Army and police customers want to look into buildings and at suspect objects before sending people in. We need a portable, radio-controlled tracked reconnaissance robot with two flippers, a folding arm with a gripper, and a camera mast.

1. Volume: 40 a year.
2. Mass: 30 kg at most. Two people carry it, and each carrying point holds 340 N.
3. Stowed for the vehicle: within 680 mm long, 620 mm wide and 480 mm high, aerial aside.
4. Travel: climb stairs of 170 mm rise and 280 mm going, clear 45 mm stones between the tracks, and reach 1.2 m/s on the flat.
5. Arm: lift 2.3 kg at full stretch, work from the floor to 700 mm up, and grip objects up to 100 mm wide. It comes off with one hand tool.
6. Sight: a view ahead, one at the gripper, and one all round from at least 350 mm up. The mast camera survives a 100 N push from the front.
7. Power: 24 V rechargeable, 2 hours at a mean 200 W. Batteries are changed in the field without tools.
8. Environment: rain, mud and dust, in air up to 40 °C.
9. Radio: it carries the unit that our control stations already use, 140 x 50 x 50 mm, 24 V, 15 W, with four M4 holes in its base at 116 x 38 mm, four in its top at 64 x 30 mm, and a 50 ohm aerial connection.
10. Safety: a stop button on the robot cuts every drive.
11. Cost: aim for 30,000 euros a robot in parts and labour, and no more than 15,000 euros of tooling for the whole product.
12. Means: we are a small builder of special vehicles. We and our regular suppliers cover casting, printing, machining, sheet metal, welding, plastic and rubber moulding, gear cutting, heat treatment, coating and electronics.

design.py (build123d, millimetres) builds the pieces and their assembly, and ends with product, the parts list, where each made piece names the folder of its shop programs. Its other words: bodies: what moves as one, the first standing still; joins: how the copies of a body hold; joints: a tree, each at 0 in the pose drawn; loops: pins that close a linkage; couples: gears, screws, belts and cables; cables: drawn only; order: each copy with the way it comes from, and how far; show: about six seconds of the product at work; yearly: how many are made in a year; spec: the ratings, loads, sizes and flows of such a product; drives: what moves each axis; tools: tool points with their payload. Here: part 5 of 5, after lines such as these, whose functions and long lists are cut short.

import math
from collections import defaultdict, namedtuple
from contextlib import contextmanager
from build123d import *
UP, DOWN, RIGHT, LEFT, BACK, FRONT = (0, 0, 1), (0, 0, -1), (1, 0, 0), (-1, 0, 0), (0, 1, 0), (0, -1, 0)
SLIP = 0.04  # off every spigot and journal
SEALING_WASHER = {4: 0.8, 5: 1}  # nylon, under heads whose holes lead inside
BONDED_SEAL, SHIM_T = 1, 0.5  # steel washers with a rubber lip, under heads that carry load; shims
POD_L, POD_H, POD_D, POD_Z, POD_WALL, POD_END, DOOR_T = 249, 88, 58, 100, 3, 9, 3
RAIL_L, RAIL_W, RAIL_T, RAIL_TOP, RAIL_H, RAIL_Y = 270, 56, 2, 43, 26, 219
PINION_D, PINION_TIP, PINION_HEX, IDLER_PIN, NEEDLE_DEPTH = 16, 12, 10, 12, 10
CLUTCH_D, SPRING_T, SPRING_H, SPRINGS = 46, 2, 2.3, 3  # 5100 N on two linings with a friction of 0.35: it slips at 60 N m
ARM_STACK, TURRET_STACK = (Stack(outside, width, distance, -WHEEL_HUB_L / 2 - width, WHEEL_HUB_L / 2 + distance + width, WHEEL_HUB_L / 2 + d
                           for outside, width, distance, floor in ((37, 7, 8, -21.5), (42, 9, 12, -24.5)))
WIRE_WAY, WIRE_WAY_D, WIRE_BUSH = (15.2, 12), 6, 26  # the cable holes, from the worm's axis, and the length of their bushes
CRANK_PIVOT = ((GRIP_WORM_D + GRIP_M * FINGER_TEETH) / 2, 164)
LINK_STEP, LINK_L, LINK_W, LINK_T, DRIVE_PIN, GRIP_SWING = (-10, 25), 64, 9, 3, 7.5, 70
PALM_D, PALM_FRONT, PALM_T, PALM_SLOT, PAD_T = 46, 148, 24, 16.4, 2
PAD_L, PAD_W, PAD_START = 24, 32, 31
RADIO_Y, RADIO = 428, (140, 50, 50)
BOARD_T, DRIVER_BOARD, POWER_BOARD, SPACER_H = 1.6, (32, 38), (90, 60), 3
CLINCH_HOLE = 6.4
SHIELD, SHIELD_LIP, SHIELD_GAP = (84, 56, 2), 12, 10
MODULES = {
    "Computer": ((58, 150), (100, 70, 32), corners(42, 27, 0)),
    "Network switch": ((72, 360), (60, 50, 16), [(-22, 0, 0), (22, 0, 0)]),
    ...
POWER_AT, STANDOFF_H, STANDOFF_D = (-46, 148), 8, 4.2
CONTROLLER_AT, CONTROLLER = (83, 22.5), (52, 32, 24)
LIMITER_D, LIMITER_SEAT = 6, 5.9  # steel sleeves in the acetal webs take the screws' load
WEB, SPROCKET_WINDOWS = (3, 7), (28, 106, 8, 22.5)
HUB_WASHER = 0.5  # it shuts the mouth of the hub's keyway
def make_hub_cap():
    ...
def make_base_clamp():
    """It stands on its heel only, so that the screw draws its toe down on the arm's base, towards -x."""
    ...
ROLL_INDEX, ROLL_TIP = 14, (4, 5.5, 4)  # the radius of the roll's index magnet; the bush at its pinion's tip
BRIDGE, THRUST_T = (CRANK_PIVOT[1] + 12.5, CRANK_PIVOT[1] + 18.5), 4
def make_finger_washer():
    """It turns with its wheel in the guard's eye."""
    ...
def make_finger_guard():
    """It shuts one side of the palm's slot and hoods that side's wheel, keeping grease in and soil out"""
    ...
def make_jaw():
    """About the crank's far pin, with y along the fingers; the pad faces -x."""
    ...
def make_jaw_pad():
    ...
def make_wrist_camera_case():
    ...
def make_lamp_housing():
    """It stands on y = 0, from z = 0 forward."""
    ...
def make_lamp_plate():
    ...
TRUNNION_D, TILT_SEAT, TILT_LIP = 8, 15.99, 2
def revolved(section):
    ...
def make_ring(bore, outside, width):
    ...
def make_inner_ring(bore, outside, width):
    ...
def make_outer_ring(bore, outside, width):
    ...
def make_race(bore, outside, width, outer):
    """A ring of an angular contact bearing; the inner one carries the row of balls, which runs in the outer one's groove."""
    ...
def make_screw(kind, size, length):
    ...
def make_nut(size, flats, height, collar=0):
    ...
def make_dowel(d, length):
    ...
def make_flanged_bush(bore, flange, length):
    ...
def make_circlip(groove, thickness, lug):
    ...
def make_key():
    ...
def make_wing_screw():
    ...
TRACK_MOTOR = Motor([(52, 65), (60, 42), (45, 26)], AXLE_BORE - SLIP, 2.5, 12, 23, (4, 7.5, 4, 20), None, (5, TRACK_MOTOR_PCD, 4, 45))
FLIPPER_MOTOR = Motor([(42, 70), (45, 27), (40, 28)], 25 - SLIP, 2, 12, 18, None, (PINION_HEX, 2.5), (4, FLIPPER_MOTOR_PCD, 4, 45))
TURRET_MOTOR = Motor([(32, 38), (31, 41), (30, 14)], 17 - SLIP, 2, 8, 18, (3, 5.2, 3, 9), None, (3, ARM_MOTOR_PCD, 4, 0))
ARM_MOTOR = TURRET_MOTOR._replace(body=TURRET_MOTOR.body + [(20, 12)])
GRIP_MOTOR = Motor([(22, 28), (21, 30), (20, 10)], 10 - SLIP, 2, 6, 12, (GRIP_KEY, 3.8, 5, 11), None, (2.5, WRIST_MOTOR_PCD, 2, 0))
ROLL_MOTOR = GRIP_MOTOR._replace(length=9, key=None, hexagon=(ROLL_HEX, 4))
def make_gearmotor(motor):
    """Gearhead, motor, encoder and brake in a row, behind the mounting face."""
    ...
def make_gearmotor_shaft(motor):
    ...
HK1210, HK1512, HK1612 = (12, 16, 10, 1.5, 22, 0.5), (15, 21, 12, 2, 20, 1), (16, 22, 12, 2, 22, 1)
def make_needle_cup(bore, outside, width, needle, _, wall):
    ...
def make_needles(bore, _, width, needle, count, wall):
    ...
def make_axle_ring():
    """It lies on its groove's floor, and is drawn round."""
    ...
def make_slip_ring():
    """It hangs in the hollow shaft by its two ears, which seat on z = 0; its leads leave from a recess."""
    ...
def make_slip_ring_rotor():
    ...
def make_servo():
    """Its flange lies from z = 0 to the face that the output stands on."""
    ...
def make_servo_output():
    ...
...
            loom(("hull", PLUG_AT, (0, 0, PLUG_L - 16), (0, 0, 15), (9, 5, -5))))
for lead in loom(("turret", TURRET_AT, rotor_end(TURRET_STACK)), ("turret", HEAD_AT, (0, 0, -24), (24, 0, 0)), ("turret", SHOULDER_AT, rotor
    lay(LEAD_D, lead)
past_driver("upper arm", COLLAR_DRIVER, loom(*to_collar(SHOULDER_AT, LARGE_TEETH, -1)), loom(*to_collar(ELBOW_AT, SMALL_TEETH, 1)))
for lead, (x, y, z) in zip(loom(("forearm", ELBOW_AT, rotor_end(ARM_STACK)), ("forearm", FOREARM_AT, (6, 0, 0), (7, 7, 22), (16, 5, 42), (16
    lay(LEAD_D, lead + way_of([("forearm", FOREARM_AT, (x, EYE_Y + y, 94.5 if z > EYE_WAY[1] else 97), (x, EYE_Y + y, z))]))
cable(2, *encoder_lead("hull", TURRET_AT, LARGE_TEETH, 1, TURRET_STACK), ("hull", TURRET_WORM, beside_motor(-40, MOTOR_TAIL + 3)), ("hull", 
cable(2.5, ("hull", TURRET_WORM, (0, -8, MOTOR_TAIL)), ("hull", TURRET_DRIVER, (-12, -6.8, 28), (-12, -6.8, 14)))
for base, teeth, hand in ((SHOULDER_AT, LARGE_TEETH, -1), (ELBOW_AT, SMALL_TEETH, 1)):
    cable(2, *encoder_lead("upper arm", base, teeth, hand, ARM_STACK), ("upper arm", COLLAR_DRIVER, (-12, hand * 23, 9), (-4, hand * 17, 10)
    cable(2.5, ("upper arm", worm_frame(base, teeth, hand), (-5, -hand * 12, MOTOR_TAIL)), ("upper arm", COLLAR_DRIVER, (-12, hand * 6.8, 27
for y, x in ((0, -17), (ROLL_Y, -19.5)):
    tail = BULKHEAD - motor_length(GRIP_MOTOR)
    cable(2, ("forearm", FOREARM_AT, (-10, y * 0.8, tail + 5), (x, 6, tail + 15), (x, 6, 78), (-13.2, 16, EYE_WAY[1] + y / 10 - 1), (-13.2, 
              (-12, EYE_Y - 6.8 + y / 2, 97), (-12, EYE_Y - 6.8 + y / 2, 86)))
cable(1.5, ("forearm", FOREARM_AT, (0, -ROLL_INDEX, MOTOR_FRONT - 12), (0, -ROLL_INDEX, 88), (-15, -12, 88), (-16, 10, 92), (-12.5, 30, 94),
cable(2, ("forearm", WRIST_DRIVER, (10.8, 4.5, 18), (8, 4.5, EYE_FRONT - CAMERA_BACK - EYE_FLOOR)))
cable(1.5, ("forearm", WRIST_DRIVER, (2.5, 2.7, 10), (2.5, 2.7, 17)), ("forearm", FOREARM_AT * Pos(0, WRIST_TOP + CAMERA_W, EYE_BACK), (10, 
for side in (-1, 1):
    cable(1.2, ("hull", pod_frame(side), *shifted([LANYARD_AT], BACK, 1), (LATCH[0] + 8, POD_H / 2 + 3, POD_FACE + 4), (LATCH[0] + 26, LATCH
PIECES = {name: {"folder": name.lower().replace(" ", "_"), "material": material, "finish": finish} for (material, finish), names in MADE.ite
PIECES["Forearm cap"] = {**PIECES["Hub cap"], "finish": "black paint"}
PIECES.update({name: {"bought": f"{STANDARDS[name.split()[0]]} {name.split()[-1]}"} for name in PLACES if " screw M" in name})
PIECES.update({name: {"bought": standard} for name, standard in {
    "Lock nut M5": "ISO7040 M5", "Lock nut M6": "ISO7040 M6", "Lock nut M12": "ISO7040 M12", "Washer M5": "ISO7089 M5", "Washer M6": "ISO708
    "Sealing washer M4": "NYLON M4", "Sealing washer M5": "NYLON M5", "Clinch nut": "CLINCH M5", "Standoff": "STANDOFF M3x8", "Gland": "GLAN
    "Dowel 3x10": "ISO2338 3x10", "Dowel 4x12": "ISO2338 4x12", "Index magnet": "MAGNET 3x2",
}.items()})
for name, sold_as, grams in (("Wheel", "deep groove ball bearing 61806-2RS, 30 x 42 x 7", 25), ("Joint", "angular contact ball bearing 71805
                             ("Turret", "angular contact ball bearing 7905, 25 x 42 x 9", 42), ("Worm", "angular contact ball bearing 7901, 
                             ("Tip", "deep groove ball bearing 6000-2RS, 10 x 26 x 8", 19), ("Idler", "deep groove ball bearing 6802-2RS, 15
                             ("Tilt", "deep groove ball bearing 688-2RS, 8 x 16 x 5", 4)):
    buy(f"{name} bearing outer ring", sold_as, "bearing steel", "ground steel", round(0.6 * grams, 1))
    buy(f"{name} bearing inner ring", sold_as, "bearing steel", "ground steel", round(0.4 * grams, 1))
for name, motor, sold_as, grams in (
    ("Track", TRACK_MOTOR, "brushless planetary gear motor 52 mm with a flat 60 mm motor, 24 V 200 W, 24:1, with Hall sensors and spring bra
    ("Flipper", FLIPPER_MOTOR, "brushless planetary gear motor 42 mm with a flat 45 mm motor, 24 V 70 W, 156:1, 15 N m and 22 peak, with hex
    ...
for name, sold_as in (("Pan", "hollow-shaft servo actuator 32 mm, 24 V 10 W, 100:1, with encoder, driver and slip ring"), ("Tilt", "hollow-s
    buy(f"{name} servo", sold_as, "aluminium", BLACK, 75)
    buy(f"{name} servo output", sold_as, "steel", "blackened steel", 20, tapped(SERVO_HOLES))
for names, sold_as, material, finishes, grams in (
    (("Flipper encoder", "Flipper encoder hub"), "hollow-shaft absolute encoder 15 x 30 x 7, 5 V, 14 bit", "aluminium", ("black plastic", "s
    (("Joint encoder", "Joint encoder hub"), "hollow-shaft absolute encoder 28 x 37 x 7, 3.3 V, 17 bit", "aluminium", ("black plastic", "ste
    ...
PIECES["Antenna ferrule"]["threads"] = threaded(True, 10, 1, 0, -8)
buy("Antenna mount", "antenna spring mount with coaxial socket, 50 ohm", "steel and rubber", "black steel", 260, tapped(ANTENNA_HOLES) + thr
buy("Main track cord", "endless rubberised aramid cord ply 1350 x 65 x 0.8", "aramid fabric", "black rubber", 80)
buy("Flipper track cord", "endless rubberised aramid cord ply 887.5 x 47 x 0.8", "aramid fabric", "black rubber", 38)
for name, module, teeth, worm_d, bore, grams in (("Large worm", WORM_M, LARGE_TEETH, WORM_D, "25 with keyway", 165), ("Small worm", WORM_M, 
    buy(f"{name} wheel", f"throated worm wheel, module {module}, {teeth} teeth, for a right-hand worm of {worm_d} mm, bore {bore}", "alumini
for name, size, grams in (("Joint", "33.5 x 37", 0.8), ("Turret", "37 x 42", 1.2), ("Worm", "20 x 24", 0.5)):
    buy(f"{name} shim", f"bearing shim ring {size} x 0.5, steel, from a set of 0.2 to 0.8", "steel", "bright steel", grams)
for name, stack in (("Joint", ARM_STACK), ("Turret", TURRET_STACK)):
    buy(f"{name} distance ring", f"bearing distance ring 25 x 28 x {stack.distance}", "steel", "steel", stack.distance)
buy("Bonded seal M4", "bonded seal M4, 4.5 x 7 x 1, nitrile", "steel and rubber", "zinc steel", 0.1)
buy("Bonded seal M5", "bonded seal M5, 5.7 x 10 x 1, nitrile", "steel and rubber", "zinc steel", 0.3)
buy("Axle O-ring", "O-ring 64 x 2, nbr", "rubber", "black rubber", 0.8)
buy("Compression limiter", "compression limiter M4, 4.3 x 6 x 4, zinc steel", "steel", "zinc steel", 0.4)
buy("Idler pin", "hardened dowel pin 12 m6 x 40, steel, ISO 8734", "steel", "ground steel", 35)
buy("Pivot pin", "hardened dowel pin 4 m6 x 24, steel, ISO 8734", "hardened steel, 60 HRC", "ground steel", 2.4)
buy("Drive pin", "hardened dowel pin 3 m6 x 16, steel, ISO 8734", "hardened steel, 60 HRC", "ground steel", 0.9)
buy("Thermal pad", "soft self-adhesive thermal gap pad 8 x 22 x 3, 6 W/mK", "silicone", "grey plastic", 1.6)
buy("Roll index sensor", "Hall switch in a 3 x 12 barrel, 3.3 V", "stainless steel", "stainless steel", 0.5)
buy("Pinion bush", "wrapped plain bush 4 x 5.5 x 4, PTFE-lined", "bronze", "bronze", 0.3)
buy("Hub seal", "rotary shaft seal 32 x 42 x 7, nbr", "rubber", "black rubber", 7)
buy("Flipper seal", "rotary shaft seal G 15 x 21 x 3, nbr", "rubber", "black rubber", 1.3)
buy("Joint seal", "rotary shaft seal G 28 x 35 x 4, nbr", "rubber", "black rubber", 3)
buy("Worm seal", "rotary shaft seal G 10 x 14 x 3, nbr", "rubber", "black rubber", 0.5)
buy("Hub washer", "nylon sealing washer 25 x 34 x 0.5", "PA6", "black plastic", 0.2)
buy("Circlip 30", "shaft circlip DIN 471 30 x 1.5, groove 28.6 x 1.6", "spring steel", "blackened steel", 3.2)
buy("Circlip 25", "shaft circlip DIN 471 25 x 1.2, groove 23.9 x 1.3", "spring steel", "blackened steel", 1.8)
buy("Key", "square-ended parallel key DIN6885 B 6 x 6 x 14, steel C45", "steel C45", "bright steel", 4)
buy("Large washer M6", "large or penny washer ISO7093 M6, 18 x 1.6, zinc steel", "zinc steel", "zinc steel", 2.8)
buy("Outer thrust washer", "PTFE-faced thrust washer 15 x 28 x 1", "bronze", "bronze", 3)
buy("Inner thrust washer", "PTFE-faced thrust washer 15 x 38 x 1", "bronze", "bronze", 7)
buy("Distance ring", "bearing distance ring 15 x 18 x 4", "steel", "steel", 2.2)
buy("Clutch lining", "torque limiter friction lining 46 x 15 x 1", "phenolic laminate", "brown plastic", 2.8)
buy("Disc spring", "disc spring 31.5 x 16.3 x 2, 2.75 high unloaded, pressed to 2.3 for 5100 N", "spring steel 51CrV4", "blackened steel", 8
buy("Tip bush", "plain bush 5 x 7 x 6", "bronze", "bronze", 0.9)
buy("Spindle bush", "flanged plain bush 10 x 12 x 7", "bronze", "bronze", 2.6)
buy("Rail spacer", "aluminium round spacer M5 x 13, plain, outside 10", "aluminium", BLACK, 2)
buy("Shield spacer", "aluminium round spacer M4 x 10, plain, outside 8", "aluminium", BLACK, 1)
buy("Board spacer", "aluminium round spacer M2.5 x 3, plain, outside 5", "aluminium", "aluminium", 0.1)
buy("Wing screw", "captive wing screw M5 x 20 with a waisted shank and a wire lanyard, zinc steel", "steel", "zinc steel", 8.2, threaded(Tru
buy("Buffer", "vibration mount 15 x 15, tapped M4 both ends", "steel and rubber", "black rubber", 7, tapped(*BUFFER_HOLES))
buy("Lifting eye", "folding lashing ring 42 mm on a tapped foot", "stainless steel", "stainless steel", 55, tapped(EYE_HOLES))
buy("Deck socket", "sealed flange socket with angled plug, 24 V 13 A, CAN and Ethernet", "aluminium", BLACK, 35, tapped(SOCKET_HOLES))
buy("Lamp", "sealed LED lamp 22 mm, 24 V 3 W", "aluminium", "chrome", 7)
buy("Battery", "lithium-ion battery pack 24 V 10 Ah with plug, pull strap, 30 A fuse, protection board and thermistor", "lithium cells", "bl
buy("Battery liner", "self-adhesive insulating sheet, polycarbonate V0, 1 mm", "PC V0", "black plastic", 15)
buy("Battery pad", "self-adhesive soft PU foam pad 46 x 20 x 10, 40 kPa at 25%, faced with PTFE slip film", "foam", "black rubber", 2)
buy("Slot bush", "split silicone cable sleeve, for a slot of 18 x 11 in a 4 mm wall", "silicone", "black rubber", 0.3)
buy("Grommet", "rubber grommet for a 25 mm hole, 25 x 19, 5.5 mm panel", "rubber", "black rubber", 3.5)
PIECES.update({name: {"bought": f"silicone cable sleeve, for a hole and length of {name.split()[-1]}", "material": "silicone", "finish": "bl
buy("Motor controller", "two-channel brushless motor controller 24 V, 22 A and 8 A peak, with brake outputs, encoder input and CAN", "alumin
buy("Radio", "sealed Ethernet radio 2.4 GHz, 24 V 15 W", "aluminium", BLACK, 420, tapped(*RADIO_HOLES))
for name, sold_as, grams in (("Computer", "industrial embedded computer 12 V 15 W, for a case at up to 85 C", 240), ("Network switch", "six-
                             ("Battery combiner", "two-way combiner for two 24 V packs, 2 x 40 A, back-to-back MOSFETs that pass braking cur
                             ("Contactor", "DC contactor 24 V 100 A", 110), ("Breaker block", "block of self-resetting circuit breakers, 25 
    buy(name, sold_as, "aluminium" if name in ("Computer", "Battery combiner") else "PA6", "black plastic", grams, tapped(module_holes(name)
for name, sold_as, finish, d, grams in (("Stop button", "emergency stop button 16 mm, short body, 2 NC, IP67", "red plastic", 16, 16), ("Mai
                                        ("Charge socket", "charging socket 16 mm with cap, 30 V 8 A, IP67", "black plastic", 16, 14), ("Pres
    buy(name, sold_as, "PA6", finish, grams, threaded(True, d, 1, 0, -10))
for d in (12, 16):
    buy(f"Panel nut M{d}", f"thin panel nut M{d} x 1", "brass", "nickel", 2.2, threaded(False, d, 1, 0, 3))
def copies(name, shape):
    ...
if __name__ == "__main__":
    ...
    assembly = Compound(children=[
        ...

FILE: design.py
        *copies("Finger washer", make_finger_washer()),  # Finger washer
        *copies("Finger guard", make_finger_guard()),  # Finger guard
        *copies("Jaw", make_jaw()),  # Jaw
        *copies("Jaw pad", make_jaw_pad()),  # Jaw pad
        *copies("Wrist camera case", make_wrist_camera_case()),  # Wrist camera case
        *copies("Lamp housing", make_lamp_housing()),  # Lamp housing
        *copies("Lamp plate", make_lamp_plate()),  # Lamp plate
        *copies("Forearm cap", make_hub_cap()),  # Forearm cap
        *copies("Hub cap", make_hub_cap()),  # Hub cap
        *copies("Base clamp", make_base_clamp()),  # Base clamp
        *copies("Track motor", make_gearmotor(TRACK_MOTOR)),  # Track motor
        *copies("Track motor shaft", make_gearmotor_shaft(TRACK_MOTOR)),  # Track motor shaft
        *copies("Wheel bearing outer ring", make_outer_ring(30, 42, 7)),  # Wheel bearing outer ring
        *copies("Wheel bearing inner ring", make_inner_ring(30, 42, 7)),  # Wheel bearing inner ring
        *copies("Hub seal", make_ring(32, 42, 6.8)),  # Hub seal
        *copies("Circlip 30", make_circlip(28.6, 1.5, 5)),  # Circlip 30
        *copies("Flipper encoder", make_ring(20.4, 30 - SLIP, 7)),  # Flipper encoder
        *copies("Flipper encoder hub", make_ring(15 + SLIP, 20, 7)),  # Flipper encoder hub
        *copies("Needle bearing cup", make_needle_cup(*HK1512)),  # Needle bearing cup
        *copies("Needle bearing needles", make_needles(*HK1512)),  # Needle bearing needles
        *copies("Flipper seal", make_ring(15, 21, 3)),  # Flipper seal
        *copies("Axle O-ring", make_axle_ring()),  # Axle O-ring
        *copies("Washer M5", make_ring(5.3, 10, 1)),  # Washer M5
        *copies("Bonded seal M4", make_ring(4.1, 7, BONDED_SEAL)),  # Bonded seal M4
        *copies("Bonded seal M5", make_ring(5.1, 10, BONDED_SEAL)),  # Bonded seal M5
        *copies("Compression limiter", make_ring(4.3, LIMITER_D, WEB[1] - WEB[0])),  # Compression limiter
        *copies("Pinion bearing cup", make_needle_cup(*HK1612)),  # Pinion bearing cup
        *copies("Pinion bearing needles", make_needles(*HK1612)),  # Pinion bearing needles
        *copies("Small needle bearing cup", make_needle_cup(*HK1210)),  # Small needle bearing cup
        *copies("Small needle bearing needles", make_needles(*HK1210)),  # Small needle bearing needles
        *copies("Idler pin", make_dowel(IDLER_PIN, 40)),  # Idler pin
        *copies("Dowel 4x12", make_dowel(4, 12)),  # Dowel 4x12
        *copies("Dowel 3x10", make_dowel(3, 10)),  # Dowel 3x10
        *copies("Grommet", make_grommet()),  # Grommet
        *copies("Motor controller", make_box(CONTROLLER, CONTROLLER_HOLES)),  # Motor controller
        *copies("Battery liner", make_liner()),  # Battery liner
        *copies("Battery pad", make_battery_pad()),  # Battery pad
        *copies("Battery", make_box(BATTERY, [], 9)),  # Battery
        *copies("Sealing washer M5", make_ring(5.3, 10, SEALING_WASHER[5])),  # Sealing washer M5
        *copies("Wing screw", make_wing_screw()),  # Wing screw
        *copies("Rail spacer", make_ring(5.3, 10, POD_Z - POD_H / 2 - RAIL_TOP)),  # Rail spacer
        *copies("Lock nut M5", make_nut(5, 8, 4.7, 1.5)),  # Lock nut M5
        *copies("Large washer M6", make_ring(6.4, 18, 1.6)),  # Large washer M6
        *copies("Outer thrust washer", make_ring(15.2, 28, 1)),  # Outer thrust washer
        *copies("Tip bearing outer ring", make_outer_ring(10, 26, 8)),  # Tip bearing outer ring
        *copies("Tip bearing inner ring", make_inner_ring(10, 26, 8)),  # Tip bearing inner ring
        *copies("Washer M6", make_ring(6.4, 12, 1.6)),  # Washer M6
        *copies("Lock nut M6", make_nut(6, 10, 5.2, 1.8)),  # Lock nut M6
        *copies("Idler bearing outer ring", make_outer_ring(15, 24, 5)),  # Idler bearing outer ring
        *copies("Idler bearing inner ring", make_inner_ring(15, 24, 5)),  # Idler bearing inner ring
        *copies("Distance ring", make_ring(15.1, 17.8, 4)),  # Distance ring
        *copies("Inner thrust washer", make_ring(15.2, 38, 1)),  # Inner thrust washer
        *copies("Clutch lining", make_ring(15.3, CLUTCH_D, 1)),  # Clutch lining
        *copies("Disc spring", revolved([(31.5, 0), (31.5, SPRING_T), (16.3, SPRING_H), (16.3, SPRING_H - SPRING_T)])),  # Disc spring
        *copies("Washer M12", make_ring(13, 24, 2.5)),  # Washer M12
        *copies("Lock nut M12", make_nut(12, 18, 10.8, 3.6)),  # Lock nut M12
        *copies("Flipper motor", make_gearmotor(FLIPPER_MOTOR)),  # Flipper motor
        *copies("Flipper motor shaft", make_gearmotor_shaft(FLIPPER_MOTOR)),  # Flipper motor shaft
        *copies("Stop button", make_panel_part(16, 24, STOP_HEAD)),  # Stop button
        *copies("Panel nut M16", make_nut(16, 19, 3)),  # Panel nut M16
        *copies("Main switch", make_panel_part(16, 22, SWITCH_HEAD)),  # Main switch
        *copies("Charge socket", make_panel_part(16, 16, CHARGE_HEAD)),  # Charge socket
        *copies("Pressure vent", make_panel_part(12, 11, VENT_HEAD)),  # Pressure vent
        *copies("Panel nut M12", make_nut(12, 15, 3)),  # Panel nut M12
        *copies("Lamp", make_lamp()),  # Lamp
        *copies("Buffer", make_buffer()),  # Buffer
        *copies("Sealing washer M4", make_ring(4.3, 9, SEALING_WASHER[4])),  # Sealing washer M4
        *copies("Standoff", make_ring(3, STANDOFF_D, STANDOFF_H)),  # Standoff
        *copies("Computer", make_box(MODULES["Computer"][1], [module_holes("Computer")])),  # Computer
        *copies("Network switch", make_box(MODULES["Network switch"][1], [module_holes("Network switch")])),  # Network switch
        *copies("Motion controller", make_box(MODULES["Motion controller"][1], [module_holes("Motion controller")])),  # Motion controller
        *copies("Contactor", make_box(MODULES["Contactor"][1], [module_holes("Contactor")])),  # Contactor
        *copies("Battery combiner", make_box(MODULES["Battery combiner"][1], [module_holes("Battery combiner")])),  # Battery combiner
        *copies("Breaker block", make_box(MODULES["Breaker block"][1], [module_holes("Breaker block")])),  # Breaker block
        *copies("Clinch nut", revolved([(5, -0.9), (CLINCH_HOLE, -0.9), (CLINCH_HOLE, 0), (8.7, 0), (8.7, 2), (5, 2)])),  # Clinch nut
        *copies("Antenna mount", make_antenna_mount()),  # Antenna mount
        *copies("Radio", make_box(RADIO, RADIO_HOLES, 4)),  # Radio
        *copies("Lifting eye", make_lifting_eye()),  # Lifting eye
        *copies("Deck socket", make_deck_socket()),  # Deck socket
        *copies("Cable bush 10x9", make_cable_bush(10, 9)),  # Cable bush 10x9
        *copies("Cable bush 10x18", make_cable_bush(10, 18)),  # Cable bush 10x18
        *copies("Cable bush 12x4", make_cable_bush(12, 4)),  # Cable bush 12x4
        *copies("Slot bush", make_slot_bush()),  # Slot bush
        *copies("Camera", make_camera()),  # Camera
        *copies("Camera window", make_camera_window()),  # Camera window
        *copies("Shield spacer", make_ring(4.3, 8, SHIELD_GAP)),  # Shield spacer
        *copies("Antenna ferrule", make_antenna_ferrule()),  # Antenna ferrule
        *copies("Antenna sleeve", make_antenna_sleeve()),  # Antenna sleeve
        *copies("Antenna rod", make_antenna_rod()),  # Antenna rod
        *copies("Pan servo", make_servo()),  # Pan servo
        *copies("Pan servo output", make_servo_output()),  # Pan servo output
        *copies("Tilt bearing outer ring", make_outer_ring(8, 16, 5)),  # Tilt bearing outer ring
        *copies("Tilt bearing inner ring", make_inner_ring(8, 16, 5)),  # Tilt bearing inner ring
        *copies("Tilt servo", make_servo()),  # Tilt servo
        *copies("Tilt servo output", make_servo_output()),  # Tilt servo output
        *copies("Trunnion pin", make_dowel(TRUNNION_D, 26)),  # Trunnion pin
        *copies("Joint bearing outer ring", make_race(25, 37, 7, outer=True)),  # Joint bearing outer ring
        *copies("Joint bearing inner ring", make_race(25, 37, 7, outer=False)),  # Joint bearing inner ring
        *copies("Worm bearing outer ring", make_race(12, 24, 6, outer=True)),  # Worm bearing outer ring
        *copies("Worm bearing inner ring", make_race(12, 24, 6, outer=False)),  # Worm bearing inner ring
        *copies("Joint encoder", make_ring(32.4, ARM_STACK.outside - 0.06, 7)),  # Joint encoder
        *copies("Joint encoder hub", make_ring(28 + SLIP, 32, 7)),  # Joint encoder hub
        *copies("Turret encoder", make_ring(32.4, TURRET_STACK.outside - 0.06, 7)),  # Turret encoder
        *copies("Turret encoder hub", make_ring(28 + SLIP, 32, 7)),  # Turret encoder hub
        *copies("Turret bearing outer ring", make_race(25, 42, 9, outer=True)),  # Turret bearing outer ring
        *copies("Turret bearing inner ring", make_race(25, 42, 9, outer=False)),  # Turret bearing inner ring
        *copies("Joint distance ring", make_ring(25.05, 28, ARM_STACK.distance)),  # Joint distance ring
        *copies("Turret distance ring", make_ring(25.05, 28, TURRET_STACK.distance)),  # Turret distance ring
        *copies("Joint shim", make_ring(33.5, 36.9, SHIM_T)),  # Joint shim
        *copies("Turret shim", make_ring(37, 41.9, SHIM_T)),  # Turret shim
        *copies("Worm shim", make_ring(20, 23.9, SHIM_T)),  # Worm shim
        *copies("Joint seal", make_ring(28, 35, 4)),  # Joint seal
        *copies("Key", make_key()),  # Key
        *copies("Circlip 25", make_circlip(23.9, 1.2, 4.4)),  # Circlip 25
        *copies("Hub washer", make_ring(25, 34, HUB_WASHER)),  # Hub washer
        *copies("Turret motor", make_gearmotor(TURRET_MOTOR)),  # Turret motor
        *copies("Turret motor shaft", make_gearmotor_shaft(TURRET_MOTOR)),  # Turret motor shaft
        *copies("Cable bush 6x26", make_cable_bush(WIRE_WAY_D, WIRE_BUSH)),  # Cable bush 6x26
        *copies("Board spacer", make_ring(2.7, 5, SPACER_H)),  # Board spacer
        *copies("Thermal pad", make_thermal_pad()),  # Thermal pad
        *copies("Gland", make_gland()),  # Gland
        *copies("Slip ring", make_slip_ring()),  # Slip ring
        *copies("Slip ring rotor", make_slip_ring_rotor()),  # Slip ring rotor
        *copies("Shoulder motor", make_gearmotor(ARM_MOTOR)),  # Shoulder motor
        *copies("Shoulder motor shaft", make_gearmotor_shaft(ARM_MOTOR)),  # Shoulder motor shaft
        *copies("Elbow motor", make_gearmotor(ARM_MOTOR)),  # Elbow motor
        *copies("Elbow motor shaft", make_gearmotor_shaft(ARM_MOTOR)),  # Elbow motor shaft
        *copies("Cable bush 8x6", make_cable_bush(8, 6)),  # Cable bush 8x6
        *copies("Grip motor", make_gearmotor(GRIP_MOTOR)),  # Grip motor
        *copies("Grip motor shaft", make_gearmotor_shaft(GRIP_MOTOR)),  # Grip motor shaft
        *copies("Roll motor", make_gearmotor(ROLL_MOTOR)),  # Roll motor
        *copies("Roll motor shaft", make_gearmotor_shaft(ROLL_MOTOR)),  # Roll motor shaft
        *copies("Tip bush", make_ring(5, 7, 6)),  # Tip bush
        *copies("Thrust bearing race", make_ring(5.1, 15, 1)),  # Thrust bearing race
        *copies("Thrust bearing needles", revolved([(5, 1.02), (15, 1.02), (15, THRUST_T), (5, THRUST_T)])),  # Thrust bearing needles
        *copies("Pinion bush", make_ring(*ROLL_TIP)),  # Pinion bush
        *copies("Roll index sensor", make_dowel(3, 12)),  # Roll index sensor
        *copies("Index magnet", revolved([(0, 0), (3, 0), (3, 2), (0, 2)])),  # Index magnet
        *copies("Spindle bush", make_flanged_bush(10, 15, 7)),  # Spindle bush
        *copies("Worm seal", make_ring(10 - SLIP, 14, 3)),  # Worm seal
        *copies("Drive pin", make_dowel(3, 16)),  # Drive pin
        *copies("Jaw pin", make_dowel(4, 16)),  # Jaw pin
        *copies("Pivot pin", make_dowel(4, PALM_T)),  # Pivot pin
        *copies("Cable bush 5x4", make_cable_bush(5, 4)),  # Cable bush 5x4
        *copies("Cable bush 5x12", make_cable_bush(5, 12)),  # Cable bush 5x12
        *copies("Button screw M2.5x5", make_screw("Button", 2.5, 5)),  # Button screw M2.5x5
        *copies("Button screw M2.5x6", make_screw("Button", 2.5, 6)),  # Button screw M2.5x6
        *copies("Button screw M2.5x8", make_screw("Button", 2.5, 8)),  # Button screw M2.5x8
        *copies("Button screw M3x10", make_screw("Button", 3, 10)),  # Button screw M3x10
        *copies("Button screw M3x20", make_screw("Button", 3, 20)),  # Button screw M3x20
        *copies("Button screw M3x5", make_screw("Button", 3, 5)),  # Button screw M3x5
        *copies("Button screw M3x6", make_screw("Button", 3, 6)),  # Button screw M3x6
        *copies("Button screw M3x8", make_screw("Button", 3, 8)),  # Button screw M3x8
        *copies("Button screw M4x10", make_screw("Button", 4, 10)),  # Button screw M4x10
        *copies("Button screw M4x12", make_screw("Button", 4, 12)),  # Button screw M4x12
        *copies("Button screw M4x18", make_screw("Button", 4, 18)),  # Button screw M4x18
        *copies("Button screw M4x40", make_screw("Button", 4, 40)),  # Button screw M4x40
        *copies("Button screw M4x5", make_screw("Button", 4, 5)),  # Button screw M4x5
        *copies("Button screw M4x6", make_screw("Button", 4, 6)),  # Button screw M4x6
        *copies("Button screw M5x12", make_screw("Button", 5, 12)),  # Button screw M5x12
        *copies("Button screw M5x25", make_screw("Button", 5, 25)),  # Button screw M5x25
        *copies("Button screw M6x10", make_screw("Button", 6, 10)),  # Button screw M6x10
        *copies("Cap screw M2.5x14", make_screw("Cap", 2.5, 14)),  # Cap screw M2.5x14
        *copies("Cap screw M2.5x8", make_screw("Cap", 2.5, 8)),  # Cap screw M2.5x8
        *copies("Cap screw M3x14", make_screw("Cap", 3, 14)),  # Cap screw M3x14
        *copies("Cap screw M3x60", make_screw("Cap", 3, 60)),  # Cap screw M3x60
        *copies("Cap screw M4x16", make_screw("Cap", 4, 16)),  # Cap screw M4x16
        *copies("Cap screw M4x22", make_screw("Cap", 4, 22)),  # Cap screw M4x22
        *copies("Cap screw M4x25", make_screw("Cap", 4, 25)),  # Cap screw M4x25
        *copies("Cap screw M4x40", make_screw("Cap", 4, 40)),  # Cap screw M4x40
        *copies("Cap screw M4x45", make_screw("Cap", 4, 45)),  # Cap screw M4x45
        *copies("Cap screw M4x90", make_screw("Cap", 4, 90)),  # Cap screw M4x90
        *copies("Cap screw M5x14", make_screw("Cap", 5, 14)),  # Cap screw M5x14
        *copies("Cap screw M5x25", make_screw("Cap", 5, 25)),  # Cap screw M5x25
        *copies("Cap screw M5x65", make_screw("Cap", 5, 65)),  # Cap screw M5x65
        *copies("Cap screw M6x45", make_screw("Cap", 6, 45)),  # Cap screw M6x45
        *copies("Countersunk screw M2.5x30", make_screw("Countersunk", 2.5, 30)),  # Countersunk screw M2.5x30
        *copies("Countersunk screw M2.5x6", make_screw("Countersunk", 2.5, 6)),  # Countersunk screw M2.5x6
        *copies("Countersunk screw M2.5x8", make_screw("Countersunk", 2.5, 8)),  # Countersunk screw M2.5x8
        *copies("Countersunk screw M3x12", make_screw("Countersunk", 3, 12)),  # Countersunk screw M3x12
        *copies("Countersunk screw M3x30", make_screw("Countersunk", 3, 30)),  # Countersunk screw M3x30
        *copies("Countersunk screw M3x8", make_screw("Countersunk", 3, 8)),  # Countersunk screw M3x8
        *copies("Countersunk screw M4x12", make_screw("Countersunk", 4, 12)),  # Countersunk screw M4x12
        *copies("Countersunk screw M5x10", make_screw("Countersunk", 5, 10)),  # Countersunk screw M5x10
        *copies("Countersunk screw M5x14", make_screw("Countersunk", 5, 14)),  # Countersunk screw M5x14
        *copies("Countersunk screw M5x16", make_screw("Countersunk", 5, 16)),  # Countersunk screw M5x16
        *copies("Set screw M3x3", make_screw("Set", 3, 3)),  # Set screw M3x3
        *copies("Set screw M4x4", make_screw("Set", 4, 4)),  # Set screw M4x4
        *copies("Set screw M6x12", make_screw("Set", 6, 12)),  # Set screw M6x12
    ])

product = {
    "name": "Tracked reconnaissance robot with flippers and arm",
    "yearly": 40,
    "pieces": PIECES,
    "bodies": BODIES,
    "joins": JOINS,
    "joints": JOINTS,
    "loops": LOOPS,
    "couples": COUPLES,
    "drives": DRIVES,
    "tools": [{"on": "Palm-1", "at": spot(HAND_AT, (0, 0, CRANK_PIVOT[1] + LINK_L + PAD_START + PAD_L / 2)), "payload_kg": 2.3}],

    # Rails; all returns meet on the breaker block's minus bar
    #   Battery, 24 V 20 Ah: two fused packs, 7 mm leads (2 x 2.5 mm2) to the combiner, which switches in the fuller pack, or both when they are level, so a full pack may be plugged in beside a flat one.
    #   Braking, 7 A: the switched-in packs take it back through the combiner, which holds the rails to 30 V.
    #   Charging socket, 8 A: 5 mm lead (2 x 1.5 mm2) to the combiner's 10 A input, dead until a charger is on. A charger also runs the robot, to raise stowed flippers off the pod doors.
    #   Drives, 24 V 68 A peak: 6.5 mm single cores (10 mm2) through the contactor to the breakers. Its coil hangs on the power board behind the stop button and the watchdog.
    #   Each motor controller, 25 A breaker: 7 mm cable (2 x 2.5 mm2). All breakers and fuses in the hull reset themselves, so the deck stays shut.
    #   Arm and turret, 10 A breaker: 5 mm cable (2 x 1.5 mm2) to the deck socket, then two 2 mm leads (1 mm2), the drivers' 10 A plugs, and five ways a pole in each slip ring.
    #   Electronics, 24 V 5 A: 4 mm cable (2 x 0.75 mm2) from the combiner through the power board and the main switch, for lamps, cameras and radio.
    #   12 V 3 A, for the computer, and 5 V 3 A, for motion controller and network switch: converters on the power board.
    #   3.3 V 0.6 A: a converter on each joint driver, for its controller and encoders.
    # Who drives and reads what
    #   Track motor (22 A peak), its brake and Hall sensors: that side's motor controller, 7 mm cable through pod and side plate.
    #   Flipper motor (8 A peak), its brake and Hall sensors: the same controller, 5.5 mm cable (3 x 0.75 mm2 and seven thin cores); flipper encoder: 2.5 mm lead, which joins that cable at the motor.
    #   Motor controllers: 2.5 mm CAN lead from the motion controller.
    #   Turret motor and encoders (3.3 A limit): the joint driver in the motor sleeve, fed by the 6.5 mm cable from the deck socket.
    #   Shoulder and elbow motors (3.3 A limit), brakes and encoders: the joint driver in the arm collar. The springs close the brakes whenever its supply is cut.
    #   Roll and grip motors, their encoders, the roll's index sensor and the switched lamp: the joint driver in the wrist camera case, which ends the CAN bus and passes 24 V on to the camera.
    #   Roll homes on its index; the jaws then home by closing at low current.
    #   Pan and tilt servos (own drivers, 24 V from behind the stop button) and mast camera: 3 mm cable from the network switch up the mast, with CAN from the motion controller.
    #   Front camera and radio: 3 mm cables from the network switch; antenna: coaxial lead from the radio.
    #   Wrist camera: its own two-pair lead from the network switch, through deck socket and slip rings and past the drivers.
    #   Front lamps, stop button, main switch and contactor coil: 2.5 mm leads to their plugs on the power board.
    "cables": CABLES,
    "order": STEPS[0],
    "show": [
        {"move": {"left rear wheel": 240, "right rear wheel": 240, "shoulder": 60, "elbow": 30}, "seconds": 1.5},
        {"move": {"shoulder": 130, "elbow": 110, "turret": -25, "grip": 60, "roll": 90, "pan": -25, "tilt": -15, "left flipper": -50, "right flipper": -50}, "seconds": 2},
        {"move": {"grip": 10}, "seconds": 0.8},
        {"move": {"shoulder": 85, "elbow": 85, "turret": 30, "pan": 30, "tilt": 10, "left flipper": 0, "right flipper": 0}, "seconds": 1.8},
    ],
    "spec": {
        "grams": 30000, "volts": 24, "watts": 200, "run_hours": 2,
        "loads": [
            {"on": "Palm-1", "newtons": 23, "way": DOWN},
            {"on": "Strap bar-1", "newtons": 340, "way": UP},
            {"on": "Mast camera case-1", "newtons": 100, "way": BACK},
            {"joint": "shoulder", "newton_metres": 40},
            {"joint": "elbow", "newton_metres": 20},
            {"joint": "left flipper", "newton_metres": 60},
        ],
    },
}
